**Background**

Several pet-care brands want an indoor, open-top self-cleaning cat litter box. One contract manufacturer will make it, and each brand will sell it under its own name. It is for owners who are away all day, and for cats that refuse a closed box. After each visit it must remove the clumps, store them and leave a level bed.

**Goals**

- Clean clumping litter with grains up to 12 mm long, in no more than one minute of running time.
- Hold 4.5 litres (4.5 kg) of litter.
- Serve cats of 1.5 to 15 kg that stand at least 150 mm tall. The step in is no more than 300 mm above the floor.
- Stay upright with the heaviest cat on the edge of the entry, even with no litter in the box.
- Store waste in a container of at least 7.5 litres brimful, covered between cycles and taken out from the front. Warn the owner when it is full.
- Never start with a cat in or on the box, stop if one arrives, and stay still if the power fails.
- Let the owner lift out whatever holds the litter, without tools, for washing. The surface that claws scratch is a spare that an owner can change with a screwdriver.
- Work from keys on the box and over Wi-Fi.

**Constraints**

- 40,000 a year.
- No more than 600 mm wide, 480 mm deep and 600 mm high, also while it runs.
- No more than 7.5 kg empty.
- Supply: an outside adapter of 12 V DC and 24 W, with a 5.5 x 2.1 mm barrel plug.
- Indoor use, with urine, ammonia, litter dust and wet cleaning.

The designer's answer:

**What the cat and the litter ask**

Two cases size the machine. While it runs it carries 4.5 kg of litter and no cat. At rest it carries a 15 kg cat, 147 N, which may stand on the outer edge of the entry. The first case sizes the motor. The second sizes the gear teeth, the holding torque and the stance.

**A turning drum over a bin**

A rake in a flat tray is the obvious alternative. It fits: 7.5 litres beside the tray, 450 mm deep and 120 mm high, takes about 140 mm of the 600 mm width. But the rake must drag through wet litter, scrape clumps off the floor and clean itself, and the bin needs its own moving lid. A drum lets gravity do the work, and its closed underside covers the bin between cycles. I choose the drum, with its axis across the box and the bin underneath.

The bin and its ceiling put the drum's underside 135 mm above the floor. A 460 mm drum would still fit, at 595 mm. But its litter would lie about 186 mm from the axis and ask 44 × 0.186 = 8.2 N m before friction. I take 410 mm, with the litter's middle at 161 mm and the axis at 340 mm. The drum is 418 mm long, with 3 mm to each tower.

The mouth spans 124 degrees of the drum and faces down and rearward at the dump. Rollers under the barrel would run into it, so the drum hangs on a hub at each end, between two towers.

**Sifting without a second drive**

A swinging sieve would need its own actuator or latch. A fixed one stands along the rear of the drum, 115 mm from the axis, with a pocket of about 7 litres behind it. As the drum turns 178 degrees, clean litter falls through slots of 6 x 16 mm into the pocket. Clumps slide over the closed part, between two wings that narrow to 210 mm, and into a port 230 mm wide. The drum turns back, passes home by 30 degrees to level the bed, and returns.

The sieve clips out through the mouth. Under the litter lies a heat-formed waterproof cloth, 1.5 mm thick, whose hem is bonded to an ABS frame. Cloth and frame come out as one spare once the sieve and the four-screw entry rim are off.

**Torque, and a cat on the tread**

The litter can ask at most 44 × 0.161 = 7.1 N m. With friction and the drum's own imbalance I estimate 7.9 N m, still to be tested.

A cat on the tread puts 147 × 0.19 = 28 N m on the drum, which must not move even without power. A self-locking worm gearmotor does this without a brake. The chosen one gives 0.5 N m at 30 rpm and holds 2.5 N m.

- One gear stage of 72 to 14 teeth would leave 28 / 5.14 = 5.4 N m on the gearbox, which is too much.
- One stage of 20.6 to 1 in module 2 would need a wheel of 576 mm in a tower 230 mm wide.
- Two stages, 60 to 15 and 72 to 14, give 20.6 to 1 and leave 1.4 N m on the gearbox.

At nine tenths efficiency the drum gets 0.5 × 20.6 × 0.9 = 9.3 N m, and I rate it at 9.2. The current limit caps it at about 12 N m.

The last wheel is a 47-tooth sector, moulded in one with the left hub from glass-filled nylon. The cat loads its teeth with 28 / 0.072 = 389 N, or about 57 MPa on one tooth 8 mm wide. The other two gears are sintered steel. A lug on the sector meets a post two degrees past either end of the range. Past the dump, the mouth's rear edge still stands about 150 mm above the base's rim at mid-width.

**Hollow hubs**

The hubs are 64 mm across, far more than the load needs. A cat at one end of the tread puts 147 × 0.88 + 34 = 163 N on the nearer hub, and the held torque adds about 410 N from the teeth on the left one. Even their sum is only 0.8 MPa on a bush 64 mm across and 11 mm long. The size leaves room for infrared beams through both hubs, and for two handles that key the drum to them. The beams pass about 120 mm above the bed, so a 150 mm cat under the axis breaks them. Pull both handles inward and the drum lifts away, while hubs, acetal bushes and gears stay in the towers. No cable crosses the joint: magnets in the sector and the shell tell fixed switches where the drum is.

**Knowing that a cat is there**

Beams alone miss a cat on the rim or against a tower. A load cell in each leg weighs the whole box, and 0.5 kg over tare keeps the drum still. Another beam lies under the port's rear edge, where the returning mouth closes. If it is cut, the drum turns back. On that stroke the current limit drops to three quarters, so the motor's share of the push at the edge is about 9 / 0.205 = 44 N. The stop key opens the motor's supply through a latch, without the controller.

**Shells for 40,000 a year**

At this volume the shells are injection moulded in ABS, with 3 mm walls in drum, base and pan, and mostly 2.5 mm elsewhere. Bowl, skirt and both towers are one moulding, so that the bearing seats and gear posts sit in one piece. It needs a slide in each tower and one for the socket's hole. The drum is moulded as two halves along its axis, since its rounded ends would lock a one-piece core. A bonded lap joins them at mid-length.

Silicone suits the odour ring and the keypad, and infrared-passing polycarbonate the sensor windows. The screws in the drum are stainless.

**Dry side, wet side**

The main board stands in the right tower, above the port's windows and gasket, and the motor in the left. Leads run through slots in ribs behind the bowl. A foam gasket seals the port's chimney to the pan. Litter spilt into the bowl drains into the bin through two gaps in the odour ring's lip.

**Assembly and service**

Bushes, axle, cluster gear and hubs go into the towers first, then the motor on its steel bracket, and the boards. The windows are bonded to the chimney. The pan comes up from below with rails, legs and cells fitted, and takes eight screws. The covers close the towers with four screws each, reached from outside. The drum is lowered in, the handles are pushed home, and the bin slides in from the front.

**Check against the brief**

The model that follows still has the old front feet, drive, drum keys, load cells and shoulder wedge. The changes to all five, given below, must be drawn in before it is released.

- Running time: met. (178 + 208 + 30) / 8.7 = 48 s, of 60 s allowed.
- Litter: 4.5 litres fit the bed and the pocket. Clean separation and a level bed are to be tested.
- Entry: met, 271 mm against 300 mm.
- Tipping: met at rest, missed in a landing. The cat gives 147 × 0.044 = 6.5 N m about the front feet, and the empty box resists with about 9.5 N m. A landing at twice the cat's weight gives 294 × 0.044 = 12.9 N m and would lift the empty box's rear feet. The front feet must stand 20 mm further forward, and the pan's front corners with them: such a landing then gives 294 × 0.024 = 7.1 N m against about 10.8 N m, to be tested. The shape of those corners is still to be worked out: if the legs alone moved, their collars would stand about 8 mm outside the pan.
- Waste: met, 8.9 litres brimful where 7.5 are asked. The sensor reports full 25 mm below the rim, at about 6.7 litres; the warning to the owner, by lamp and Wi-Fi, is to be tested with the software. The bin comes out at the front.
- Covered waste: met, but odour is to be tested. The bin's rim has a 0.9 mm gap to its ceiling, and the ring has its drain gaps.
- Cat detection and stopping: missed after a hard landing, which can overload a load cell and spoil its reading; the stronger cells are described below. The rest is provided for, to be tested with the finished software.
- Power failure: met for a standing cat, even part-way through a turn, with (147 × 0.205 + 7.1) / 20.6 = 1.8 N m against 2.5 N m, but missed in a hard landing. A landing on the tread at twice the cat's weight would exceed the gearbox's rating. The worst one comes part-way through a turn, with the tread level with the axis and the litter raised on the same side: 2 × 147 × 0.205 + 7.1 = 67 N m, or 67 / 20.6 = 3.3 N m on the gearbox. The gearmotor must give way to one that holds clearly more, at the same speed and rated torque. The sector's teeth would then see 57 × 67 / 28 = 136 MPa, more than damp glass-filled nylon bears, so they must be wider, and the left tower must grow outward to take both. The three keys in the drum's left end, about 3.2 x 7.5 mm at the root, would shear at 67 / (3 × 0.029) / 24 = 32 MPa, more than ABS bears, so they must be wider or longer. The gearmotor is still to be chosen, and the teeth's width and the tower's growth are to be worked out with it; landings are then to be tested.
- Washing and spare: met. The drum needs no tools, the lining a screwdriver.
- Keys and Wi-Fi: both are fitted; the radio's range and the software are to be tested.
- Size: met, 525 x 430 mm without the adapter's plug, and 545 mm high as the drum turns. The left tower's growth comes on top of the 525 mm, and has 75 mm left to it. The front corners' 20 mm make the box at most 450 mm deep, within the 480 mm.
- Mass: about 6.6 kg by estimate with the old drive, to be weighed with the new one.
- Supply: met. The motor takes at most 7.2 W and the electronics about 3 W, out of 24 W.
- Volume: met by the moulded, pressed and stamped pieces. 40,000 a year is 160 on each of 250 days, or one in three minutes of an eight-hour shift, time enough to mould a 3 mm ABS shell; tool life is to be agreed.
- Environment: to be tested. Ammonia can attack polycarbonate, so the windows need an ageing test.

Two more weak spots remain. A 15 kg cat at one end of the tread puts about 185 N on one load cell, and about 200 N when the bin is full. The cell is rated for 196 N, so this case and landings need an overload test. Cells of 50 kg must replace it: they bear 490 N against at most 2 × 200 = 400 N in a landing, but whether they still tell 0.5 kg is to be tested. Many are wider than the present 28 mm, so their fit in legs and feet must be checked too. The narrow wedge behind the base's shoulders is 6 mm thick and may show sink marks, so the core behind it must be reshaped to thin it before the tool is cut.

design.py (build123d, millimetres) builds the pieces and their assembly, and ends with product, the parts list, where each made piece names the folder of its shop programs. Its other words: bodies: what moves as one, the first standing still; joins: how the copies of a body hold; joints: a tree, each at 0 in the pose drawn; holds_by: the pair that keeps a setting, or hand, or load; couples: gears, screws, belts and cables; followers: pushed along until they touch; cables: drawn only; order: each copy with the way it comes from, and how far; show: about six seconds of the product at work; comes_out: pulls right out; bends: pressed aside as the other moves; limbs: a latch, tab or flap that bends as part of its piece; carries: the load of its use; yearly: how many are made in a year; spec: the ratings, loads, sizes and flows of such a product; turn: leaves its place by turning; drives: what moves each axis; tools: tool points with their payload. Part 1 of 3:

FILE: design.py
"""Open-top self-cleaning cat litter box: a drum that turns between two towers, over a waste bin on four legs."""

import math
from functools import cache

from build123d import *


# ---------------------------------------------------------------- sizes
WALL = 3  # drum, upper base and pan
PANEL = 2.5  # covers, legs, entry rim and sieve
RIB = 1.6
WALL_R, PANEL_R, ROOT_R = WALL / 2, PANEL / 2, 0.5  # inside corners between walls, and at the roots of ribs and bosses
DRAFT = 0.7
PLAY = 0.3
PILOT, CLEAR, POST = 2.3, 3.2, 6  # for 2.9 screws
PC_PILOT = 2.6  # for 2.9 screws in polycarbonate
BIG_PILOT, BIG_CLEAR, BIG_POST = 3.3, 4.8, 8  # for 4.2 screws
SCREW_L, BIG_SCREW_L = 9.5, 16
BOARD_T = 1.6

# Drum. Angles run from the entry side over the top; a cross piece lies on a chord (angle, distance from the axis).
AXIS_Z = 340
DRUM_R, DRUM_END = 205, 209
DRUM_OUTLINE = [(0, DRUM_R), (55, 204), (105, 202.5), (145, 198.5), (170, 192.5), (187, 184.5), (198, 173), (203, 158), (206.3, 135), (208.3, 100), (DRUM_END, 55)]
TURN_RANGE, DUMP_ANGLE = (-30, 180), 178  # at the hard stop the mouth still stands 140 clear of the base's rim
MOUTH, MOUTH_DRAFT, MOUTH_EDGE = (42, 95.5), 1, 1
RIM, SIEVE, TRACK, LINER = (334, DRUM_R - WALL), (158, 115), (100, 85), (270, 100.5)
LAP_L, LAP_T, LAP_SHORT = 4, 1.4, 2  # tongue of the seam, which ends short of the mouth
RIM_L, RIM_DEPTH, RIM_LOW, TREAD = 330, 17, 13.8, 69  # the tread lies that far under the axis
RIM_SCREWS, RIM_RIBS, RIM_SCREW_L, SINK_D, SINK = (50, 130), (0, 90), 13, 5.5, 0.4
WING_FOLD, WING_ANGLE = ((205, 25), (105, 163)), 70  # the sieve's wings funnel clumps to the port
SLOT_W, SLOT_L, SLOT_PITCH, SLOT_ROWS, SLOT_REACH = 6, 16, 9, (-64, -84, -104, -124, -144), 184
SIEVE_HALF, WING_HALF, SIEVE_FOOT, SIEVE_TOE = 199, 203, -154.5, -158.5  # the flat is narrow, to pass the collars
SIEVE_RIBS, CROSS_RIBS, RIB_H = ((58.5, 132), (175.5, 95)), ((-114, 351), (-50, 351), (50, 351), (120, 250)), (22, 12)  # (x, end), (place, length)
BAFFLE_AT, KEEPER_AT, KEEPER_HALF, KEEPER_H = 148, (3, 8), 140, 20  # the keeper's edge lies that far short of the baffle and behind the sieve's face
LEDGE_X, LEDGE_ENDS, TRACK_ENDS = 190, (-115, 32), (-87, 70)
LATCH_AT, LATCH_ROOT, LATCH_T, LATCH_H, LATCH_PAD, TONGUE = -30, 12, 3, 9, (14, 16), (2.5, 10)
CATCH, CATCH_CORE = (9, 12), 3.5
LINER_T, LINER_EDGE, FRAME_H = 1.5, 4.5, 16  # the hem stands 30 above a level bed
FRAME_INSET = WALL + 0.85 * LINER_T  # the frame squeezes the liner's hem against the shell
COLLAR_L = 9
LITTER_R = 161  # from the axis to the middle of a level bed of 4.5 litres
SHELL_MAGNET, SHELL_MAGNET_V = (10, 3), -62

# Upper base. The skirt leans in from the seam: (half size, slope, curvature).
SEAM_Z, RIM_Z, RIM_X, RIM_RISE = 156, 254, 199, 25
SKIRT_X, SKIRT_Y, CORNER_Y = (246, 0.035, 0.0029), (215, 0.06, 0.0014), 120
GAP = 3
TOWER_X, TOWER_DRAFT = DRUM_END + GAP, 0.6
TOWER_HALF, TOWER_LEAN, ARCH_Z, TOWER_TOP, TOWER_TAPER = 112, 1.5, 314, 425.5, 2
FOOT_Z, FOOT_X, FOOT_ANGLE = 196, 241.5, 30
BLENDS = [(210, 9), (225, 17), (240, 27), (256, 38), (276, 48), (296, 50), (ARCH_Z, 44)]  # height, radius between tower and skirt
FOOT_BLEND, SILL_Z = 5, 200
CROWN_X, CROWN_Z, CROWN_ACROSS, CROWN_UP = 262.5, 217, 600, 3200
PORT, PORT_R = (230, 270), 6
GATE_LUG = (4.5, 4.6, 7.5)  # reach into the port, width and height
BASE_SCREWS = [(x * i, y * j, z) for x, y, z in ((100, 155, 174), (172, 75, 136)) for i in (-1, 1) for j in (-1, 1)]
BOWL_RIBS, BOWL_RIB_Z, LOOM_Z = (-135, -50, 50, 135), 210, 214
LANES = {"supply plus": (-199, 1.6), "supply minus": (-195.5, 1.6), "motor plus": (-192, 1.6), "motor minus": (-188.5, 1.6),
         "hall": (-184, 3.4), "drum emitter": (-179, 2.4), "guard emitter": (-174.5, 2.4)}  # y and thickness of each lead in the rear ribs
LIP_H, LIP_STEP = 3, 1.4
JACK_X, JACK_Z, JACK_SEAT, JACK_WALL, JACK_PAD = -132.5, 164, -212.4, 2.4, 20

# Towers: u across, v up from the axis, w outward from the tower's inner face. All of it
JOURNAL_D, JOURNAL_PLAY, BUSH_T, BUSH_PLAY, BUSH_FLANGE, SEAT_W = 64, 0.5, 2, 0.45, 1.5, 10
HUB_BORE, HUB_W, HUB_FLANGE_D, FIT_DRAFT = 58, 15, 78, 0.6
KEY_W, KEY_ANGLES = 3.2, (90, 220, 320)
SLEEVE_T, SLEEVE_END, GRIP_D, ARM_W, ARM_L, SLIT, BARB = 2.3, 19, 86, 14, 19, 2.5, 0.7
MODULE, WHEEL_TEETH, SECTOR_TEETH, SMALL_TEETH, BACKLASH, WHEEL_W = 2, 72, 47, 14, 0.5, (9.5, 17.5)  # cluster gear to wheel
FINE_MODULE, LARGE_TEETH, PINION_TEETH, FINE_BACKLASH, LARGE_W = 1.25, 60, 15, 0.25, (3.5, 8)  # pinion to cluster gear
MESH_ANGLE, PINION_ANGLE, SECTOR_START = 285, 195, 245
CENTRES = MODULE * (WHEEL_TEETH + SMALL_TEETH) / 2 + 0.45  # the hub sinks by that much in its bush and seat
FINE_CENTRES = FINE_MODULE * (LARGE_TEETH + PINION_TEETH) / 2 + 0.1
AXLE, AXLE_W, AXLE_BOSS, GEAR_FLOAT, GEAR_HOLES = (6, 24), 0.8, (12, 6.2), 0.3, (6, 13, 25)
LUG_R, LUG_ANGLE, LUG_D, STOP_D, OVERRUN = 54, 150, 7, 10, 2
POST_W = 19
COVER_SCREWS, CUP_D, CUP_BORE = [(u, v) for u in (-84, 84) for v in (23, -92)], 9.4, 6.4
BRACKET_T, BRACKET_SIZE, BRACKET_FLANGE, BRACKET_R, BRACKET_SHIFT = 1.5, (132, 60), 8, 1.5, 30
BRACKET_PITCH, GUSSET = (118, 40), 15
BRACKET_SCREWS = [(BRACKET_SHIFT + i * BRACKET_PITCH[0] / 2, j * BRACKET_PITCH[1] / 2) for i in (-1, 1) for j in (-1, 1)]  # from the pinion
MOTOR_SCREWS = [(u, v) for u in (-9, 24) for v in (-9, 9)]
SHAFT_D, SHAFT_FLAT, FLAT_L, SHAFT_L, SHAFT_HOLE = 6, 2.5, 10, 12, 11
PINION_L, PINION_WEB, PINION_WELL = 11.5, 2, 7
MAGNET, HALL_RADII = (6, 3), (47, 59)
HALL_SIZE, HALL_AT, HALL_SCREWS, HALL_PLUG = (62, 32), (71, -8), [(13, -10), (25, 10)], -3
REED_AT, REED_PITCH, REED_W, REED_FLANGE = (9, -70), 14, 9, 3  # the magnet faces one end of the reed
WINDOW_D, WINDOW_T, WINDOW_R, WINDOW_W, WINDOW_EARS, WINDOW_SKIRT, END_FLOAT = 46, 2, 1, (4, 28), 41, 70, 0.5
SENSOR_SIZE, SENSOR_SCREWS, BEAMS, SENSOR_V, SENSOR_W = (46, 20), [(-18, 0), (18, 0)], [(-7, 3.5), (7, 3.5)], -19, 36
KEY_V, KEY_PITCH, KEY_D, KEY_TOP, KEYPAD, KEYPAD_H, BUTTON_W = 38, 20, 12, 47, (60, 20), 7.5, 33
LAMP_U, LAMP_D = KEY_PITCH / 2, 3
BUTTON_SIZE, BUTTON_SHIFT, BUTTON_SCREWS, SWITCH_H = (98, 24), -8, [(-28, 0), (44, 0)], 5.1
MAIN_SIZE, MAIN_AT, MAIN_SCREWS = (124, 56), (10, -105, 10), [(u, v) for u in (-57, 57) for v in (-23, 23)]  # in the right tower
SOUNDER_AT, GRILLE_SLOT, GRILLE_PITCH, GRILLE_SLOTS = (50, -1), (2, 20), 4.5, 7  # on the main board, and its grille in the cover
PLUGS = {"supply": (-50, -8), "motor": (-50, 8), "hall": (-44, 22), "drum emitter": (-32.5, 22), "guard emitter": (-25, 22), "guard receiver": (-16.5, 22),
         "level": (-4.5, 22), "scale": (7.5, 22), "buttons": (20.5, 22), "drum receiver": (34.5, 22), "shell": (45, 22)}  # on the main board

# Lower pan: rows of height, half width, half depth, corner radius
PAN_Z = 115
PAN_ROWS = [(PAN_Z, 213, 181, 50), (119, 224, 192, 62), (124, 233.5, 202, 76), (129, 241, 209.5, 88), (133, 245.3, 214.3, 94.3)]
CEILING_Z, CHANNEL_HALF, CHANNEL_REAR = 121.5, 154, -170.1  # the bin's tunnel
DECK_Z = CEILING_Z + WALL
CHUTE, CHUTE_Y = (PORT[0], 235), -17.5  # flush with the chimney, but for the scent holder's shelf
GASKET_T, GASKET_IN, GASKET_OUT, CURB_H = 3, 0.5, 6.5, 3.5  # from the port's edge
CHIMNEY_Z = DECK_Z + 0.7 * GASKET_T
WELL_D, RIB_Z = 9.4, 130
VENT, VENT_AT, VENT_PITCH, VENTS = (10, 4.6), (0, -177.5), 12.5, 23
SCALE_SIZE, SCALE_AT, SCALE_SCREWS = (52, 30), (0, -186, 129), [(-22, 0), (22, 0)]
CELL_PLUGS, SCALE_PLUG = [(-13.5, -10.5), (-4.5, -10.5), (13.5, -10.5), (4.5, -10.5)], (0, 10.5)
GUARD_AT, GUARD_SLOT, GUARD_PANE, GUARD_POST, TAPE = (-121.5, 158.5), 9, 14, 14, 0.15  # the beam lies just under the port's rear edge
NOTCH_LEAN = 3  # edges of the windows' notches, where cavity and core shut on each other
GUARD_SIZE, GUARD_BEAM, GUARD_SCREWS, GUARD_PLUG = (24, 36), 13.5, [(0, 3), (0, -12)], (7.5, -4.5)
LEVEL_AT, LEVEL_TILT, LEVEL_HOOD, LEVEL_PANE, LEVEL_FLANGE = (-92, 135), 20, (11, 8, 7), 1.5, 28  # it looks down into the bin
LEVEL_SIZE, LEVEL_SCREWS, LEVEL_POST = (25, 10.7), [(-10, 0), (10, 0)], 10
GROOVE_W, GROOVE_DEPTH, RING_GRIP, RING_LIP, DRAIN_W = 2.2, 4.5, 0.25, 0.6, 10  # odour ring
HOLDER, HOLDER_Y, HOLDER_T, SCENT = (80, 24, 18), 119, 1.5, (72, 18, 12)

# Legs and bin
LEG_AT, LEG_Z, LEG_D, LEG_TAPER, LEG_SPLAY, LEG_ROUND = (188.5, 146), 112.5, 58, 1.1, 4, 16.5
LEG_HOLE_D, LEG_HOLE_DOWN = 9, 88
SPIGOT_L, SPIGOT_TAPER, LEG_WELL, LEG_KEY = 35, 6, (22, 23.5), (6, 3)
CELL_D, CELL_T, CELL_SEAT, CELL_PAD, LEAD_SLOT, LEAD_AT = 28, 2, 7, (14, 2.5), (4, 7), 7.3  # load cell and the way for its plug
FOOT_D, FOOT_H, FOOT_CROWN, FOOT_WEB, FOOT_RIM = 22, 3, 80, 1, 2
BIN_W, BIN_Z, BIN_TAPER, BIN_CORNER, BIN_ROUND, BIN_CROWN = 267, 10, 5.2, 40, 23, 2500
BIN_L, BIN_Y, BIN_T, BIN_FLANGE, BIN_GRIP = 352, 14, 2.6, 8, 12
RAIL_L, RAIL_Y, RAIL_SHELF, RAIL_SCREWS, RAIL_SCREW_X = 350, 7, 6.5, (-160, -55, 55, 160), 6.8
FINGER_L, FINGER_T, FINGER_GAP, DETENT = 20, 2.4, 2.6, 1.2  # a finger in each rail holds the bin home
RAIL_TOP = PAN_Z + WALL
RAIL_X = BIN_W / 2 + BIN_FLANGE + 1


def sin(degrees):
    return math.sin(math.radians(degrees))


def cos(degrees):
    return math.cos(math.radians(degrees))


def tan(degrees):
    return math.tan(math.radians(degrees))


def polar(radius, angle):
    return radius * cos(angle), radius * sin(angle)


# ---------------------------------------------------------------- frames
def tower(side, w=0):
    return Plane((side * (TOWER_X + w), 0, AXIS_Z), x_dir=(0, side, 0), z_dir=(side, 0, 0)).location


def chord(angle, distance):
    """A cross piece's frame in the drum: x along the axis, z away from it."""
    return Plane((0, *polar(distance, angle)), x_dir=(1, 0, 0), z_dir=(0, *polar(1, angle))).location


def chimney(side, y, z):
    """A window's frame on the back of the chimney's wall: y up, z away from the port."""
    x = PORT[0] / 2 + WALL + (z - CHIMNEY_Z) * tan(DRAFT) + TAPE
    return Plane((side * x, y, z), x_dir=(0, side, 0), z_dir=(side, 0, 0)).location * Rot(DRAFT, 0, 0)


def on_end(side, where, along, behind):
    """A place beside a cross piece, with x along its chord, and z along the axis and outward from the seam."""
    frame = Plane(chord(*where) * Pos(0, along, behind))
    return Plane(frame.origin, x_dir=frame.y_dir, z_dir=(side, 0, 0)).location


WING_TURN = math.degrees(math.atan2(WING_FOLD[0][0] - WING_FOLD[1][0], WING_FOLD[1][1] - WING_FOLD[0][1]))
WINGS = [Pos(side * WING_FOLD[0][0], WING_FOLD[0][1]) * Rot(0, 0, side * WING_TURN) * Rot(0, side * WING_ANGLE, 0) for side in (-1, 1)]
KEEPER = chord(*SIEVE) * Pos(0, BAFFLE_AT - KEEPER_AT[0], KEEPER_AT[1]) * Rot(RIM[0] - 180 - SIEVE[0], 0, 0)  # it lies parallel to the entry rim's screws
DRUM = Pos(0, 0, AXIS_Z)
LEFT, RIGHT = tower(-1), tower(1)
FLIP = Rot(0, 180, 0)
CLUSTER_AT, TO_CLUSTER = polar(CENTRES, MESH_ANGLE), polar(-FINE_CENTRES, PINION_ANGLE)
PINION_AT = (CLUSTER_AT[0] - TO_CLUSTER[0], CLUSTER_AT[1] - TO_CLUSTER[1])
GUARDS = [chimney(side, *GUARD_AT) for side in (-1, 1)]
LEVEL_WALL = Rot(LEVEL_TILT, 0, 0)
LEVEL = chimney(1, *LEVEL_AT) * LEVEL_WALL.inverse()
CORNERS = [Pos(i * LEG_AT[0], j * LEG_AT[1], LEG_Z) * Rot(0, 0, math.degrees(math.atan2(j, i))) for i in (-1, 1) for j in (-1, 1)]
SPLAY = Rot(0, -LEG_SPLAY, 0)
LEG_L = (LEG_Z - FOOT_CROWN) / cos(LEG_SPLAY) + FOOT_CROWN - FOOT_H
LEG_SCREW = (SPIGOT_L * tan(LEG_SPLAY), 0)
JACK = Plane((JACK_X, JACK_SEAT, JACK_Z), x_dir=(1, 0, 0), z_dir=(0, -1, 0)).location
RAILS = [Pos(side * RAIL_X, RAIL_Y, PAN_Z) * Rot(0, 0, 90 - 90 * side) for side in (-1, 1)]
KEYWAYS = [Rot(0, 0, a) * Pos(HUB_BORE / 2, 0, 0) for a in KEY_ANGLES]
LUG_ARC = math.degrees(2 * math.asin((LUG_D + STOP_D) / 4 / LUG_R))
STOP_POSTS = [polar(LUG_R, LUG_ANGLE - end + way * (OVERRUN + LUG_ARC)) for end, way in zip(TURN_RANGE, (1, -1))]
WHEEL_MAGNETS = [polar(HALL_RADII[0], 0), polar(HALL_RADII[1], DUMP_ANGLE)]
BRACKET_POSTS = [(PINION_AT[0] + u, PINION_AT[1] + v) for u, v in BRACKET_SCREWS]
HALL_POSTS = [(HALL_AT[0] + u, HALL_AT[1] + v) for u, v in HALL_SCREWS]
MAIN_POSTS = [(MAIN_AT[0] + u, MAIN_AT[1] + v) for u, v in MAIN_SCREWS]
GUARD_POSTS = [(u, v - GUARD_BEAM) for u, v in GUARD_SCREWS]
REED_POSTS = [(REED_AT[0] + way * REED_PITCH / 2, REED_AT[1]) for way in (-1, 1)]
WINDOW_POSTS = [(-WINDOW_EARS, 0), (WINDOW_EARS, 0)]
SENSOR_POSTS = [(u, SENSOR_V + v) for u, v in SENSOR_SCREWS]
BUTTON_POSTS = [(BUTTON_SHIFT + u, KEY_V + v) for u, v in BUTTON_SCREWS]
KEYS = [(k * KEY_PITCH, 0) for k in (-1, 0, 1)]


def seam(side):
    """The drum's middle, with z along the axis toward one end."""
    return Plane((0, 0, 0), x_dir=(0, side, 0), z_dir=(side, 0, 0)).location


# ---------------------------------------------------------------- drafted features
class Taper(BasePartObject):
    """A round boss or pin, d across at z0, that widens by draft a side on its way to z1."""

    def __init__(self, d, z0, z1, draft=DRAFT, mode=Mode.ADD):
        plane, length = Plane((0, 0, z0), x_dir=(1, 0, 0), z_dir=(0, 0, z1 - z0)), abs(z1 - z0)
        solid = Solid.make_cone(d / 2, d / 2 + length * tan(draft), length, plane) if draft else Solid.make_cylinder(d / 2, length, plane)
        super().__init__(solid, mode=mode)


class Pad(BasePartObject):
    """A rib or pocket, w by h with corners r at z0, that widens by draft a side on its way to z1."""

    def __init__(self, w, h, z0, z1, r=0, draft=DRAFT, mode=Mode.ADD):
        outline = Face.make_rect(w, h, Plane((0, 0, z0), x_dir=(1, 0, 0), z_dir=(0, 0, z1 - z0)))
        if r:
            outline = outline.fillet_2d(r, outline.vertices())
        way = (0, 0, z1 - z0)
        if draft and r:
            solid = Solid.extrude_taper(outline, way, -draft) if draft < 0 else widened(w, h, r, z0, z1, draft)
        elif draft:
            grow = 2 * abs(z1 - z0) * tan(draft)
            solid = Solid.make_loft([Wire.make_rect(w, h, Plane.XY.offset(z0)), Wire.make_rect(w + grow, h + grow, Plane.XY.offset(z1))], ruled=True)
        else:
            solid = Solid.extrude(outline, way)
        super().__init__(solid, mode=mode)


def widened(w, h, r, z0, z1, draft):
    grow = abs(z1 - z0) * tan(draft)
    outline = Face.make_rect(w + 2 * grow, h + 2 * grow, Plane((0, 0, z1), x_dir=(1, 0, 0), z_dir=(0, 0, z0 - z1)))
    return Solid.extrude_taper(outline.fillet_2d(r + grow, outline.vertices()), (0, 0, z0 - z1), draft)


class Pilot(Taper):
    """A cored hole for a thread-forming screw, d across at its mouth z0."""

    def __init__(self, d, z0, z1, mode=Mode.SUBTRACT):
        super().__init__(d, z0, z1, -0.55, mode)


def circles(piece, d, z):
    """A piece's round edges of about that diameter at a height."""
    return piece.edges().filter_by(GeomType.CIRCLE).filter_by(lambda e: abs(2 * e.radius - d) < 1 and abs(e.arc_center.Z - z) < 0.2)


def corners(piece, inside=False):
    """The edges at which a piece's faces meet at 45 degrees or more: its outside corners, or its inside ones."""
    met, sharp = {}, ShapeList()
    for face in piece.faces():
        for edge in face.edges():
            if edge in met:
                one, other = met[edge].normal_at(edge @ 0.5), face.normal_at(edge @ 0.5)
                if one.get_angle(other) > 45 and (one.cross(other).dot(edge % 0.5) > 0) == inside:
                    sharp.append(edge)
            met[edge] = face
    return sharp


def beyond(place, z=0):
    """All that lies above z in a frame."""
    return place * Solid.make_box(1200, 1200, 600, Plane((-600, -600, z)))


# ---------------------------------------------------------------- drum
def offset_outline(points, inset, last_way):
    """Points and end directions of a curve of the drum, moved inward by inset."""
    ways = [polar(1, -1), last_way]
    curve = Edge.make_spline([Vector(p) for p in points], [Vector(w) for w in ways])
    spots = [(curve.position_at(k / 28), curve.tangent_at(k / 28)) for k in range(29)]
    moved = [(p.X + inset * t.Y, p.Y - inset * t.X) for p, t in spots]
    return [(0, DRUM_R - inset), *moved[1:]], ways


def revolved(points, ways, sides):
    with BuildPart() as body:
        with BuildSketch(Plane.XZ):
            with BuildLine():
                for side in sides:
                    Spline([(side * x, r) for x, r in points], tangents=[(side * x, r) for x, r in ways])
                    Polyline((side * points[-1][0], points[-1][1]), (side * points[-1][0], 0), (0, 0))
                if len(sides) == 1:
                    Line((0, 0), points[0])
            make_face()
        revolve(axis=Axis.X)
    return body.part


@cache
def drum_body(inset, sides=(-1, 1)):
    """The drum as one solid, smaller all round by inset."""
    return revolved(*offset_outline(DRUM_OUTLINE, inset, (0, -1)), sides)


def mouth_cut(side, deeper=0):
    return beyond(chord(*MOUTH) * Rot(0, side * MOUTH_DRAFT, 0), -deeper)


def bore_at(w):
    """The handle's seat, which runs as one cone through drum and hub."""
    return HUB_BORE + 2 * (HUB_W - w) * tan(FIT_DRAFT)


@cache
def keyed_bore(w0, w1):
    """The handle's seat between two depths, with three keys spaced so that it goes in one way only"""
    with BuildPart() as seat:
        Taper(bore_at(w1), w1, w0, FIT_DRAFT)
        with Locations(*KEYWAYS):
            Pad(2 * SLEEVE_T, KEY_W, w0 - 1, w1 + 1, draft=FIT_DRAFT, mode=Mode.SUBTRACT)
    return seat.part


def rim_screw(x):
    """Where a screw of the entry rim sits in the shell, with z outward along it"""
    curve = Edge.make_spline(*[[Vector(p) for p in part] for part in offset_outline(DRUM_OUTLINE, 0, (0, -1))])
    return chord(RIM[0], curve.intersect(Axis((abs(x), 0, 0), (0, 1, 0)))[0].Y - SINK) * Pos(x, 0, 0)


def countersink():
    with BuildPart() as hole:
        with BuildSketch(Plane.XZ):
            Polygon((0, -WALL - 1), (CLEAR / 2, -WALL - 1), (CLEAR / 2, (CLEAR - SINK_D) / 2), (SINK_D / 2 + 2, 2), (0, 2), align=None)
        revolve(axis=Axis.Z)
    return hole.part


def catch_core(side):
    """The floor of the small hole that cores a catch from outside."""
    return on_end(side, SIEVE, LATCH_AT, -WALL - 0.5) * Pos(0, 0, DRUM_END - WALL - 2)


def drum_shell(side):
    """One half of the bare shell; the mouth's edges are rounded."""
    with BuildPart() as shell:
        add(drum_body(0, (side,)))
        add(drum_body(WALL), mode=Mode.SUBTRACT)
        add(mouth_cut(side), mode=Mode.SUBTRACT)
        lip = shell.faces().filter_by(GeomType.PLANE).sort_by(Axis((0, 0, 0), (0, *polar(1, MOUTH[0]))))[-1]
        fillet([edge for edge in lip.edges() if abs(edge.center().X) > 1], MOUTH_EDGE)
    return shell.part


def drum_half(side):
    end = Pos(0, 0, -AXIS_Z) * tower(side)
    clear_x = SIEVE_HALF + PLAY + 0.1
    with BuildPart() as half:
        add(drum_shell(side))
        with BuildPart(mode=Mode.PRIVATE) as inside:
            with Locations(on_end(side, SIEVE, sum(LEDGE_ENDS) / 2, PANEL + PLAY + RIB / 2)):  # the sieve lies on this ledge
                Pad(LEDGE_ENDS[1] - LEDGE_ENDS[0], RIB, LEDGE_X, DRUM_END)
            with Locations(on_end(side, TRACK, sum(TRACK_ENDS) / 2, -PLAY - RIB / 2)):  # its wing slides in behind this track
                Pad(TRACK_ENDS[1] - TRACK_ENDS[0], RIB, clear_x, DRUM_END)
            for x, thick, wide in ((clear_x, RIB, CATCH[1] - 1), (DRUM_END - WALL, *CATCH)):  # ramped catch for its latch
                with BuildSketch(Plane(on_end(side, SIEVE, LATCH_AT, (x - clear_x) * tan(DRAFT) - 0.2 - thick / 2)).offset(x)):
                    Rectangle(wide, thick)
            loft()
            with Locations(on_end(side, SIEVE, LATCH_AT + TONGUE[1] / 2 + PLAY + RIB / 2, PANEL / 2)):  # the latch's tongue bears on this stop when the mouth is down
                Pad(RIB, PANEL + 2, clear_x, DRUM_END)
            with Locations(end):  # collar for the handle
                Taper(HUB_BORE + 2 * WALL, -GAP - COLLAR_L, -GAP - 1)
                if side > 0:
                    with Locations((0, SHELL_MAGNET_V)):
                        Taper(SHELL_MAGNET[0] + 4, -GAP - SHELL_MAGNET[1] - 2, -GAP - 1)
            add(drum_body(WALL / 2, (side,)), mode=Mode.INTERSECT)
            add(mouth_cut(side, WALL), mode=Mode.SUBTRACT)
        add(inside.part)
        with Locations(catch_core(side)):
            Taper(CATCH_CORE, 0, 2 * WALL, mode=Mode.SUBTRACT)
        with Locations(*[rim_screw(side * x) for x in RIM_SCREWS]):  # countersinks
            add(countersink(), mode=Mode.SUBTRACT)
        with Locations(end):
            add(keyed_bore(-GAP - COLLAR_L - 0.5, 0), mode=Mode.SUBTRACT)
            Taper(bore_at(GRIP_W) + 2 * PANEL_R, GRIP_W, GRIP_W + PANEL_R + PLAY, -45, mode=Mode.SUBTRACT)  # leads the handle in, and clears its root
            Pad(HUB_BORE + 2 * BARB + PLAY, ARM_W + 1, 0, -GAP - COLLAR_L - 0.5, 0.5, mode=Mode.SUBTRACT)  # lets the barbs pass
            if side > 0:
                with Locations((0, SHELL_MAGNET_V)):  # pocket for the shell sensor's magnet
                    Taper(SHELL_MAGNET[0] + 0.2, -GAP - SHELL_MAGNET[1] - 0.2, 0, 0, mode=Mode.SUBTRACT)
        lap_d = 2 * (DRUM_R - WALL + LAP_T)
        if side > 0:  # rebate of the seam, whose ends clock the halves
            with BuildPart(mode=Mode.SUBTRACT):
                with Locations(seam(1)):
                    Taper(lap_d + PLAY, 0, LAP_L + PLAY, -1)
                add(mouth_cut(1, LAP_SHORT - PLAY), mode=Mode.SUBTRACT)
        else:  # tongue of the seam
            with BuildPart() as tongue:
                with Locations(seam(1)):
                    Taper(lap_d, 0, LAP_L, -1)
                chamfer(tongue.edges().group_by(Axis.X)[-1], 0.5)
                with Locations(seam(1)):
                    Taper(2 * (DRUM_R - WALL), 0, LAP_L, 1, mode=Mode.SUBTRACT)
                add(mouth_cut(1, LAP_SHORT), mode=Mode.SUBTRACT)
        with BuildPart():  # the sieve's baffle hooks over this keeper, so that the litter cannot bend the shell's lip away from it
            inner, outer = LAP_L + side * 0.5, side * KEEPER_HALF
            with Locations(KEEPER * Pos((inner + outer) / 2, 0)):
                Pad(abs(outer - inner), RIB, 0, KEEPER_H)
            add(drum_body(WALL - 0.5), mode=Mode.INTERSECT)
    return half.part


def make_left_drum_half():
    return drum_half(-1)


def make_right_drum_half():
    return drum_half(1)


def drum_room(where, inset=WALL + PLAY):
    """The inside of the drum, in a cross piece's frame."""
    return chord(*where).inverse() * drum_body(inset)


@cache
def sieve_back(depth):
    """All that lies behind the sieve's face by more than depth: the flat, its two wings and the caps that close them at the mouth."""
    with BuildPart() as back:
        add(beyond(Pos(), depth) + beyond(WINGS[1], depth))
        Pad(2 * DRUM_END + 40, 2 * DRUM_R + 40, 100, -170, draft=0, mode=Mode.INTERSECT)
        split(bisect_by=Plane.YZ)
        fillet(corners(back, inside=True), PANEL_R + depth)
        for side in (-1, 1):
            add(chord(*SIEVE).inverse() * mouth_cut(side, depth + PLAY), mode=Mode.SUBTRACT)
        fillet(corners(back).filter_by_position(Axis.X, 1, DRUM_END).filter_by_position(Axis.Y, 0, DRUM_R).filter_by_position(Axis.Z, -100, 10), PANEL_R + PANEL - depth)
        mirror(about=Plane.YZ)
    return back.part


def beside_sieve():
    """The room at both sides of the sieve's flat, in front of the tracks."""
    with BuildPart() as room:
        with GridLocations(2 * SIEVE_HALF + 100, 1, 2, 1):
            Box(100, 600, 400)
        add(beyond(chord(*SIEVE).inverse() * chord(*TRACK)), mode=Mode.SUBTRACT)
    return room.part


def make_sieve():
    """Sieve and pocket wall in one. It slides in through the mouth until two latches click; pressed inward, they let it out for washing"""
    outline, _ = offset_outline(DRUM_OUTLINE, WALL + 7, (0, -1))
    slots = []
    for s in SLOT_ROWS:
        reach = min(SLOT_REACH, max(x for x, r in outline if r > math.hypot(SIEVE[1], s - SLOT_L / 2)))
        count = int((reach - SLOT_W / 2) / SLOT_PITCH)
        slots += [(k * SLOT_PITCH, s) for k in range(-count, count + 1)]
    arm_x, pad_x, arm_end = SIEVE_HALF - LATCH_T / 2, SIEVE_HALF - LATCH_PAD[0] / 2, LATCH_AT - LATCH_PAD[1] / 2
    with BuildPart() as pocket:
        add(sieve_back(PANEL))
        for x, end in SIEVE_RIBS:
            with Locations((0, (SIEVE_FOOT + 1.5 + end) / 2)), GridLocations(2 * x, 1, 2, 1):
                Pad(1.3, end - SIEVE_FOOT - 1.5, PANEL + RIB_H[0], -60, draft=0.55, mode=Mode.SUBTRACT)
        for s, length in CROSS_RIBS:
            with Locations((0, s)):
                Pad(length, 1.3, PANEL + RIB_H[1], -60, draft=0.55, mode=Mode.SUBTRACT)
        roots = corners(pocket).filter_by_position(Axis.X, -SLOT_REACH, SLOT_REACH).filter_by_position(Axis.Y, SIEVE_TOE, -SIEVE_FOOT)
        fillet(roots.filter_by_position(Axis.Z, PANEL - 0.5, RIB_H[1]), ROOT_R)
        with Locations((0, BAFFLE_AT)):  # the baffle reaches to the shell behind the mouth, and shuts the pocket
            Pad(2 * DRUM_END, 1.3, PANEL + RIB_H[0], -40, draft=0.55, mode=Mode.SUBTRACT)
    with BuildPart() as sieve:
        add(drum_room(SIEVE))
        add(sieve_back(0), mode=Mode.INTERSECT)
        Pad(2 * WING_HALF, 600, 40, -140, 1, FIT_DRAFT, mode=Mode.INTERSECT)
        add(beside_sieve(), mode=Mode.SUBTRACT)
        with BuildPart(mode=Mode.SUBTRACT):  # its foot stands on the liner frame, and laps over it
            with Locations((0, SIEVE_FOOT - 20)):
                Pad(2 * DRUM_END, 40, -1, 40, draft=0)
            add(drum_room(SIEVE, FRAME_INSET + PANEL + PLAY), mode=Mode.SUBTRACT)
        split(bisect_by=Plane((0, SIEVE_TOE, 0), z_dir=(0, 1, 0)))
        with Locations((0, (arm_end + 0.5 + 2 * WING_FOLD[0][1]) / 2)), GridLocations(2 * arm_x, 1, 2, 1):  # blades that stiffen the arms
            Pad(LATCH_T - 0.6, 2 * WING_FOLD[0][1] - arm_end - 0.5, -LATCH_H, 1)
        fillet(corners(sieve, inside=True).filter_by(lambda e: e.length > 60 and abs(e.center().X) < arm_x), ROOT_R)
        with Locations((0, LATCH_AT)), GridLocations(2 * (SIEVE_HALF - LATCH_PAD[0] + 1.5), 1, 2, 1):  # for the finger
            Pad(2, LATCH_PAD[1] - 1, -LATCH_H - 3, 1, 0.8)
        with BuildSketch(Plane.XY.offset(-1)):  # slits round the latches
            with Locations((arm_x - LATCH_T, (LATCH_AT + LATCH_ROOT) / 2)):
                RectangleRounded(LATCH_T, LATCH_ROOT - LATCH_AT, 1)
            with Locations((pad_x, LATCH_AT)):
                RectangleRounded(LATCH_PAD[0] + 2 * LATCH_T, LATCH_PAD[1] + 4, 1)
                Rectangle(*LATCH_PAD, mode=Mode.SUBTRACT)
            with Locations((arm_x + LATCH_T, LATCH_AT + LATCH_ROOT)):
                Rectangle(3 * LATCH_T, LATCH_PAD[1], mode=Mode.SUBTRACT)
            mirror(about=Plane.YZ)
        extrude(amount=PANEL + 2, mode=Mode.SUBTRACT)
        add(pocket.part, mode=Mode.SUBTRACT)
        with Locations((0, LATCH_AT)), GridLocations(2 * SIEVE_HALF, 1, 2, 1):
            Pad(2 * TONGUE[0], TONGUE[1], 0, PANEL, 1, 0)
        with BuildSketch(Plane.XY.offset(-1)):
            with Locations(*slots):
                SlotOverall(SLOT_L, SLOT_W, rotation=90)
        extrude(amount=PANEL + 2, mode=Mode.SUBTRACT)
    return sieve.part


def rim_body(inset):
    """The entry rim as a full solid, open toward the shell; with an inset, the room inside it."""
    with BuildPart() as body:
        with Locations((0, RIM_LOW - 40)):
            Pad(RIM_L - 2 * inset, 80 - 2 * inset, 0, -40, 8 - inset, -1)
        add(beyond(chord(*RIM).inverse() * chord(90, -TREAD - inset)), mode=Mode.SUBTRACT)
        add(Pos(0, 0, inset - RIM_DEPTH) * drum_room(RIM, WALL), mode=Mode.SUBTRACT)
        fillet(corners(body).filter_by_position(Axis.Z, -40, -1), PANEL_R + PANEL - inset)
    return body.part


def make_entry_rim():
    """The tread that the cat steps on: a ribbed channel, screwed to the shell, which also holds the liner frame down"""
    screws = [chord(*RIM).inverse() * rim_screw(side * x) for side in (-1, 1) for x in RIM_SCREWS]
    with BuildPart() as room:
        add(rim_body(PANEL))
        with Locations(*{(side * x, 0) for side in (-1, 1) for x in (*RIM_RIBS, *RIM_SCREWS)}):
            Pad(1.4, 80, 1, -40, draft=0.55, mode=Mode.SUBTRACT)
        with Locations(*screws):
            Taper(POST, 0, -30, mode=Mode.SUBTRACT)
        fillet(corners(room).filter_by_position(Axis.Z, -40, -1), ROOT_R)
    with BuildPart() as rim:
        add(rim_body(0))
        add(room.part, mode=Mode.SUBTRACT)
        add(drum_room(RIM, WALL + 0.05), mode=Mode.INTERSECT)
        with Locations(*screws):
            Pilot(PILOT, SINK - WALL + 1, -RIM_DEPTH)
    return rim.part


def make_liner():  # three-layer waterproof cloth
    with BuildPart() as liner:
        add(drum_room(LINER, WALL))
        add(drum_room(LINER, WALL + LINER_T), mode=Mode.SUBTRACT)
        split(bisect_by=Plane.XY.offset(LINER_EDGE))
    return liner.part


def drum_section(distance, inset):
    """The drum's outline in a plane at a distance from its axis."""
    curve = Edge.make_spline(*[[Vector(p) for p in part] for part in offset_outline(DRUM_OUTLINE, inset, (0, -1))])
    tip = curve.param_at_point(curve.intersect(Axis((0, distance, 0), (1, 0, 0)))[0])
    shares = [k / 24 for k in range(16)] + [1 - (k / 12) ** 2 / 3 for k in range(12, 0, -1)]
    quarter = [(p.X, math.sqrt(p.Y**2 - distance**2)) for p in (curve @ (tip * share) for share in shares)]
    half = [*quarter, ((curve @ tip).X, 0), *[(x, -y) for x, y in reversed(quarter)]]
    with BuildSketch() as section:
        with BuildLine():
            Spline(*half, *[(-x, y) for x, y in reversed(half[1:-1])], periodic=True)
        make_face()
    return section.face()


def frame_body(inset):
    """The room inside the liner's hem, smaller all round by inset."""
    with BuildPart() as body:
        loft([Pos(0, 0, z) * drum_section(LINER[1] + z, FRAME_INSET + inset) for z in (0, FRAME_H / 2, FRAME_H)])
    return body.part


def make_liner_frame():  # with sieve and entry rim out, it slides round the shell and leaves by the mouth
    with BuildPart() as frame:
        add(frame_body(0))
        add(frame_body(PANEL), mode=Mode.SUBTRACT)
    return frame.part


# ---------------------------------------------------------------- drum joint, all of it
GRIP_W = -GAP - COLLAR_L - PLAY
WEB_D = MODULE * (WHEEL_TEETH - 2.5) - 2 * WALL


def make_handle():
    """Keys the drum to a hub; two arms snap behind the hub, and let go at a pull of about 70 N."""
    root, tip = bore_at(GRIP_W) / 2 - PLAY / 2, bore_at(SLEEVE_END) / 2 - PLAY / 2
    catch = HUB_W + 0.1
    with BuildPart() as handle:
        with BuildSketch(Plane.XZ):
            Polygon((tip - SLEEVE_T, SLEEVE_END), (root - SLEEVE_T, GRIP_W - PANEL), (root + 4, GRIP_W - PANEL), (GRIP_D / 2, GRIP_W - PANEL - 4),
                    (GRIP_D / 2, GRIP_W - 4), (root + 4, GRIP_W - 0.1), (root, GRIP_W), (tip, SLEEVE_END - 1), (tip - 0.6, SLEEVE_END), align=None)
        revolve(axis=Axis.Z)
        fillet(handle.edges().filter_by(GeomType.CIRCLE).group_by(SortBy.RADIUS)[-1], 1)
        fillet(circles(handle, 2 * root, GRIP_W), PANEL_R)
        fillet(circles(handle, 2 * (root - SLEEVE_T), GRIP_W - PANEL), PANEL)
        with BuildPart():  # barbs
            with BuildSketch(Plane.XZ):
                Polygon((HUB_BORE / 2 - 1, catch - 1), (HUB_BORE / 2 + BARB, catch + BARB), (HUB_BORE / 2 + BARB, catch + BARB + 0.4),
                        (tip - 0.3, SLEEVE_END), (HUB_BORE / 2 - 1, SLEEVE_END), align=None)
            revolve(axis=Axis.Z)
            Box(GRIP_D, ARM_W + SLIT, 100, mode=Mode.INTERSECT)
        with Locations(*[(0, way * (ARM_W + SLIT) / 2) for way in (-1, 1)]):
            Pad(GRIP_D, SLIT, SLEEVE_END - ARM_L, SLEEVE_END + 1, mode=Mode.SUBTRACT)
        with Locations(*KEYWAYS):  # each keyway has a back, so that the sleeve stays a closed tube
            with Locations((-SLEEVE_T - 0.7, 0)):
                Pad(2.6, KEY_W + 5, GRIP_W - PANEL / 2, SLEEVE_END, draft=FIT_DRAFT)
            Pad(2 * (SLEEVE_T + PLAY), KEY_W + PLAY + 0.2, GRIP_W + 0.2, SLEEVE_END + 1, draft=FIT_DRAFT, mode=Mode.SUBTRACT)
    return handle.part


def journal_at(w):
    return JOURNAL_D - 2 * (HUB_W - WALL - w) * tan(FIT_DRAFT)


def gear_outline(module, teeth, backlash, first, count=None):
    """Involute teeth of 20 degrees, the first at that angle; where teeth are left out the root circle runs on."""
    pitch, count = module * teeth / 2, count or teeth
    base, root, tip = pitch * cos(20), pitch - 1.35 * module, pitch + module

    def half_angle(r):
        pressure = math.acos(min(1, base / r))
        return math.degrees((math.pi * module - backlash) / 4 / pitch + tan(20) - math.radians(20) - math.tan(pressure) + pressure)

    start = max(base, root + 0.3 * module)
    radii = [start + (tip - start) * k / 4 for k in range(5)]
    foot = half_angle(start) + math.degrees(0.2 * module / root)
    with BuildSketch() as outline:
        with BuildLine():
            for k in range(count):
                a, following = first + 360 * k / teeth, first + 360 * ((k + 1) if k + 1 < count else teeth) / teeth
                for way in (-1, 1):
                    flank = Spline([polar(r, a + way * half_angle(r)) for r in radii])
                    TangentArc(flank @ 0, polar(root, a + way * foot), tangent=-(flank % 0))
                ThreePointArc(polar(tip, a - half_angle(tip)), polar(tip, a), polar(tip, a + half_angle(tip)))
                ThreePointArc(polar(root, a + foot), polar(root, (a + following) / 2), polar(root, following - foot))
        make_face()
    return outline.sketch


def hub(web):
    with BuildPart() as piece:
        add(web)
        Taper(JOURNAL_D, HUB_W - WALL, PLAY - GAP, -FIT_DRAFT)
        fillet(circles(piece, JOURNAL_D, HUB_W - WALL), WALL_R)
        chamfer(piece.edges().group_by(Axis.Z)[0], 0.6)
        add(keyed_bore(-GAP, HUB_W + 0.5), mode=Mode.SUBTRACT)
        Taper(bore_at(-GAP) + 1.6, -GAP, 1 - GAP, -45, mode=Mode.SUBTRACT)
    return piece.part


def make_drive_hub():
    """Hub and toothed sector in one. Just past either end of the range its lug meets a post, and the motor stalls at its current limit."""
    with BuildPart() as wheel:
        with BuildSketch(Plane.XY.offset(WHEEL_W[0])):
            add(gear_outline(MODULE, WHEEL_TEETH, BACKLASH, SECTOR_START, SECTOR_TEETH))
        extrude(amount=WHEEL_W[1] - WHEEL_W[0])
        Taper(WEB_D, HUB_W - WALL, 0, mode=Mode.SUBTRACT)
        Taper(WEB_D, HUB_W, POST_W, mode=Mode.SUBTRACT)
        fillet(circles(wheel, WEB_D, HUB_W - WALL) + circles(wheel, WEB_D, HUB_W), WALL_R)
        with Locations(*WHEEL_MAGNETS):
            Taper(MAGNET[0] + 4, HUB_W - MAGNET[1] - 1.5, HUB_W - 1)
            Taper(MAGNET[0] + 0.2, HUB_W - MAGNET[1], HUB_W, 0, mode=Mode.SUBTRACT)
        with Locations(polar(LUG_R, LUG_ANGLE)):
            Taper(LUG_D, WALL + 2, HUB_W - 1)
            fillet(wheel.edges(Select.NEW), ROOT_R)
            Taper(LUG_D / 2, WALL + 1, HUB_W - WALL, -DRAFT, mode=Mode.SUBTRACT)
    return hub(wheel.part)


def make_idle_hub():
    with BuildPart() as flange:
        Taper(HUB_FLANGE_D, HUB_W - WALL, HUB_W, 0)
    return hub(flange.part)


def bush_at(w):
    return journal_at(w) + JOURNAL_PLAY + 2 * BUSH_T


def make_bush():
    with BuildPart() as bush:
        Taper(bush_at(0), 0, SEAT_W, FIT_DRAFT)
        chamfer(bush.edges().group_by(Axis.Z)[0], 0.5)
        Taper(HUB_FLANGE_D - 2, SEAT_W, SEAT_W + BUSH_FLANGE, 0)
        with Locations((0, bush_at(SEAT_W) / 2 + 1)):  # key
            Pad(3.5, 2, SEAT_W - 4, SEAT_W)
        Taper(journal_at(-1) + JOURNAL_PLAY, -1, HUB_W, FIT_DRAFT, mode=Mode.SUBTRACT)
        chamfer(bush.edges().group_by(Axis.Z)[-1].sort_by(SortBy.RADIUS)[0], WALL_R)  # clears the radius at the journal's root
    return bush.part


MOTOR_W = POST_W + BRACKET_T
PINION_SEAT = MOTOR_W - SHAFT_L - LARGE_W[0]
CLUSTER_L = POST_W - GEAR_FLOAT - LARGE_W[0]


def large_outline():
    return gear_outline(FINE_MODULE, LARGE_TEETH, FINE_BACKLASH, PINION_ANGLE)


def small_outline():
    return gear_outline(MODULE, SMALL_TEETH, BACKLASH, MESH_ANGLE - 180 + 180 / SMALL_TEETH)


def cluster_holes():
    """The bore for the axle, and holes that save powder."""
    count, d, radius = GEAR_HOLES
    with BuildSketch() as holes:
        Circle(AXLE[0] / 2 + 0.04)
        with PolarLocations(radius, count):
            Circle(d / 2)
    return holes.sketch


def make_cluster_gear():
    """Its large wheel lies under the sector's rim, and is recessed for the axle's boss."""
    with BuildPart() as gear:
        extrude(large_outline(), LARGE_W[1] - LARGE_W[0])
        extrude(small_outline(), CLUSTER_L)
        Taper(AXLE_BOSS[0] + 1, AXLE_BOSS[1] + GEAR_FLOAT - LARGE_W[0], 0, 10, mode=Mode.SUBTRACT)
        extrude(cluster_holes(), CLUSTER_L, mode=Mode.SUBTRACT)
    return gear.part


def pinion_outline():
    return gear_outline(FINE_MODULE, PINION_TEETH, FINE_BACKLASH, PINION_ANGLE - 180 + 180 / PINION_TEETH)


def shaft_outline():
    """The bore for the gearmotor's 6 mm D shaft."""
    with BuildSketch() as outline:
        Circle(SHAFT_D / 2 + 0.03)
        split(bisect_by=Plane.YZ.offset(SHAFT_FLAT + 0.03), keep=Keep.BOTTOM)
    return outline.sketch


def make_pinion():
    """The end screw clamps its web against the end of the shaft."""
    with BuildPart() as pinion:
        extrude(pinion_outline(), PINION_L)
        with BuildSketch(Plane.XY.offset(PINION_SEAT)):
            add(shaft_outline())
        extrude(amount=PINION_L, mode=Mode.SUBTRACT)
        Taper(PINION_WELL, PINION_SEAT - PINION_WEB, 0, 0, mode=Mode.SUBTRACT)
        Taper(CLEAR, 0, PINION_L, 0, mode=Mode.SUBTRACT)
    return pinion.part


def make_motor_bracket():
    length, width = BRACKET_SIZE
    with BuildPart() as bracket:
        with BuildSketch(Plane.YZ.offset(BRACKET_SHIFT)) as section:
            Rectangle(width, BRACKET_FLANGE, align=(Align.CENTER, Align.MIN))
            fillet(section.vertices().group_by(Axis.Y)[0], BRACKET_R + BRACKET_T)
            with Locations((0, BRACKET_T)):
                RectangleRounded(width - 2 * BRACKET_T, 3 * BRACKET_FLANGE, BRACKET_R, align=(Align.CENTER, Align.MIN), mode=Mode.SUBTRACT)
        extrude(amount=length / 2, both=True)
        with Locations(*BRACKET_SCREWS, *MOTOR_SCREWS):
            Hole(CLEAR / 2)
        Hole(SHAFT_HOLE / 2)
        with Locations(TO_CLUSTER):  # the axle sets the bracket, and with it the pinion's mesh
            Hole(AXLE[0] / 2 + 0.05)
    return bracket.part


# ---------------------------------------------------------------- upper base
def leaning(rule, z, inset):
    size, slope, curvature = rule
    t = z - SEAM_Z
    return size - slope * t - curvature * t * t - inset * math.hypot(1, slope + 2 * curvature * t)


def tower_half(z):
    return TOWER_HALF + (ARCH_Z - z) * tan(TOWER_LEAN)


def skirt_section(z, inset, blend=None):
    """The skirt's outline at a height; with a blend radius, the towers grow out of its sides."""
    hx, hy = leaning(SKIRT_X, z, inset), leaning(SKIRT_Y, z, inset)
    r = hy - CORNER_Y
    corner = Vector(hx - r, CORNER_Y)
    with BuildSketch() as section:
        with BuildLine():
            Line((-corner.X, hy), (corner.X, hy))
            if blend is None:
                RadiusArc((corner.X, hy), (hx, CORNER_Y), r)
                RadiusArc((-corner.X, hy), (-hx, CORNER_Y), -r)
                for side in (-1, 1):
                    Line((side * hx, CORNER_Y), (side * hx, -CORNER_Y))
            else:
                face, blend, far = tower_half(z) - 1.4 * inset, blend + inset, CROWN_X + 10
                centre = Vector(corner.X + math.sqrt((r + blend) ** 2 - (face + blend - CORNER_Y) ** 2), face + blend)
                meet = corner + (centre - corner) * r / (r + blend)
                for side in (-1, 1):
                    RadiusArc((side * corner.X, hy), (side * meet.X, meet.Y), side * r)
                    RadiusArc((side * meet.X, meet.Y), (side * centre.X, face), -side * blend)
                    Polyline((side * centre.X, face), (side * far, face), (side * far, -face))
            mirror([e for e in edges() if e.center().Y > 1], Plane.XZ)
        make_face()
    return Pos(0, 0, z) * section.face()


@cache
def beyond_crown(inset):
    """All that lies outside a tower's crowned face and its tucked-in foot, in the tower's frame."""
    crown, low, high = CROWN_X - TOWER_X - inset, CROWN_Z - AXIS_Z, 120
    with BuildPart() as outside:
        with BuildSketch(Plane.YZ):
            with BuildLine():
                arc = ThreePointArc([(v, crown - (v - low) ** 2 / (2 * CROWN_UP)) for v in (low - 60, low, high)])
                Polyline(arc @ 1, (high, 120), (low - 60, 120), arc @ 0)
            make_face()
        pivot = Axis((0, 0, CROWN_X - TOWER_X - CROWN_ACROSS), (0, 1, 0))
        sector = revolve(axis=pivot, revolution_arc=40, mode=Mode.PRIVATE)
        add(sector.rotate(pivot, -20))
        with Locations(Pos(0, FOOT_Z - AXIS_Z, FOOT_X - TOWER_X) * Rot(FOOT_ANGLE, 0, 0) * Pos(0, 25, -inset)):
            Box(330, 100, 50, align=(Align.CENTER, Align.CENTER, Align.MIN))
    return outside.part

@cache
def tower_room(inset, w0=-60, w1=70, draft=FIT_DRAFT):
    """The arch inside a tower, smaller than its outside by inset where the cover closes it."""
    with BuildPart() as room:
        for w in (w0, w1):
            less = inset + (40 - w) * tan(draft)
            top, arch, sill = TOWER_TOP - 44 * tan(TOWER_TAPER) - less - AXIS_Z, ARCH_Z - AXIS_Z, FOOT_Z + less + 0.5 - AXIS_Z
            with BuildSketch(Plane.XY.offset(w)):
                with BuildLine():
                    arc = ThreePointArc((less - TOWER_HALF, arch), (0, top), (TOWER_HALF - less, arch))
                    Polyline(arc @ 1, (tower_half(FOOT_Z) - less, sill), (less - tower_half(FOOT_Z), sill), arc @ 0)
                make_face()
        loft(ruled=True)
    return room.part


@cache
def base_body(inset):
    """Skirt and towers as one solid; with an inset, the room inside them."""
    waist, bottom = (SILL_Z, SEAM_Z - 1) if inset else (FOOT_Z, SEAM_Z)
    with BuildPart() as body:
        loft([skirt_section(z, inset, blend) for z, blend in [(waist, FOOT_BLEND), *BLENDS]])
        if not inset:
            for side in (-1, 1):
                for w in (-60, CROWN_X + 10 - TOWER_X):
                    with BuildSketch(Plane(tower(side, w))):
                        with BuildLine():
                            arc = ThreePointArc((-TOWER_HALF, ARCH_Z - AXIS_Z), (0, TOWER_TOP - AXIS_Z - w * tan(TOWER_TAPER)), (TOWER_HALF, ARCH_Z - AXIS_Z))
                            Line(arc @ 0, arc @ 1)
                        make_face()
                loft(ruled=True)
            with Locations(LEFT, RIGHT):
                add(beyond_crown(0), mode=Mode.SUBTRACT)
        else:  # nothing overhangs the skirt's own wall
            Pad(2 * leaning(SKIRT_X, waist, inset) - 0.4, 600, waist, ARCH_Z + 1, draft=-DRAFT, mode=Mode.INTERSECT)
        loft([skirt_section(z, inset) for z in (bottom, (bottom + waist) / 2, waist)])
    return body.part


@cache
def bowl(outset):
    """The room in which the drum turns, larger all round by outset; its ends are the towers' drafted faces."""
    shoulder = [p for p in DRUM_OUTLINE if p[1] > 150]
    points, ways = offset_outline([*shoulder, (DRUM_END + 2, 90)], -GAP - outset, polar(1, -83))
    with BuildPart() as room:
        add(DRUM * revolved(points, ways, (-1, 1)))
        for side in (-1, 1):
            add(beyond(tower(side, outset) * Rot(TOWER_DRAFT, 0, 0)), mode=Mode.SUBTRACT)
        if outset == WALL:  # behind the wall, the ends run smoothly into the shoulders
            fillet([edge for end in room.faces().filter_by(GeomType.PLANE) for edge in end.edges()], 10 * WALL)
        Pad(2 * RIM_X + 1.3 * outset, 600, RIM_Z - outset, RIM_Z + 20, draft=RIM_RISE)
    return room.part


def base_room():
    """The room between skirt and bowl, and in the towers, with its corners rounded"""
    with BuildPart() as room:
        add(base_body(WALL))
        add(bowl(WALL), mode=Mode.SUBTRACT)
        shoulders = corners(room).filter_by_position(Axis.X, -TOWER_X - 5, TOWER_X + 5).filter_by_position(Axis.Z, RIM_Z, ARCH_Z - 1)
        fillet(shoulders, WALL / 4)  # the walls meet in a narrow wedge, which more would fill to a lump
        fillet(corners(room).filter_by(lambda e: abs(e.center().Z - RIM_Z + WALL) < 0.01 and e.length > 10), WALL_R)
        for side in (-1, 1):
            with BuildPart() as arch:
                add(tower(side) * tower_room(PANEL))
                add(beyond(tower(side, WALL) * Rot(TOWER_DRAFT, 0, 0)), mode=Mode.INTERSECT)
                fillet(arch.faces().sort_by(Axis((0, 0, 0), (side, 0, 0)))[0].edges().filter_by_position(Axis.Z, SILL_Z + 1, TOWER_TOP), WALL_R)
    return room.part


def bowl_underside(x, y):
    """Height of the bowl's lower skin over a spot of the plan."""
    outline, _ = offset_outline(DRUM_OUTLINE, -GAP - WALL, (0, -1))
    (x0, r0), (x1, r1) = next((a, b) for a, b in zip(outline, outline[1:]) if b[0] > abs(x))
    return AXIS_Z - math.sqrt((r0 + (r1 - r0) * (abs(x) - x0) / (x1 - x0)) ** 2 - y * y)


def round_port(offset, depth, lean=1):
    """The port's outline, larger by offset, down to a depth under the bowl's face; its wall leans out as it rises, or in."""
    with BuildPart() as plug:
        Pad(PORT[0] + 2 * offset, PORT[1] + 2 * offset, DECK_Z - 2, RIM_Z - 40, PORT_R + offset, lean * 0.55)
        if depth:
            add(DRUM * drum_body(-GAP - depth), mode=Mode.INTERSECT)
    return plug.part


def ring_groove(wider=0):
    """The odour ring's groove, just outside the chimney's wall"""
    return round_port(WALL + GROOVE_W + wider, GROOVE_DEPTH) - round_port(WALL - wider, None, -1)


def window_notches(wider=0):
    """Openings for the three windows, which run down to the chimney's foot"""
    with BuildPart() as notches:
        for side in (-1, 1):
            with Locations((side * (PORT[0] / 2 + 1 - wider), GUARD_AT[0], GUARD_AT[1])):
                Pad(2 * WALL + 1, GUARD_SLOT + 2 * wider, 0, DECK_Z - GUARD_AT[1], draft=NOTCH_LEAN)
                Cylinder(GUARD_SLOT / 2 + wider, 2 * WALL + 1, rotation=(0, 90, 0))
        with Locations((PORT[0] / 2 + 1 - wider, LEVEL_AT[0])):
            Pad(2 * WALL + 1, LEVEL_HOOD[0] + 1 + 2 * wider, LEVEL_AT[1] + LEVEL_HOOD[1] / 2 + 1 + wider, DECK_Z, draft=NOTCH_LEAN)
    return notches.part
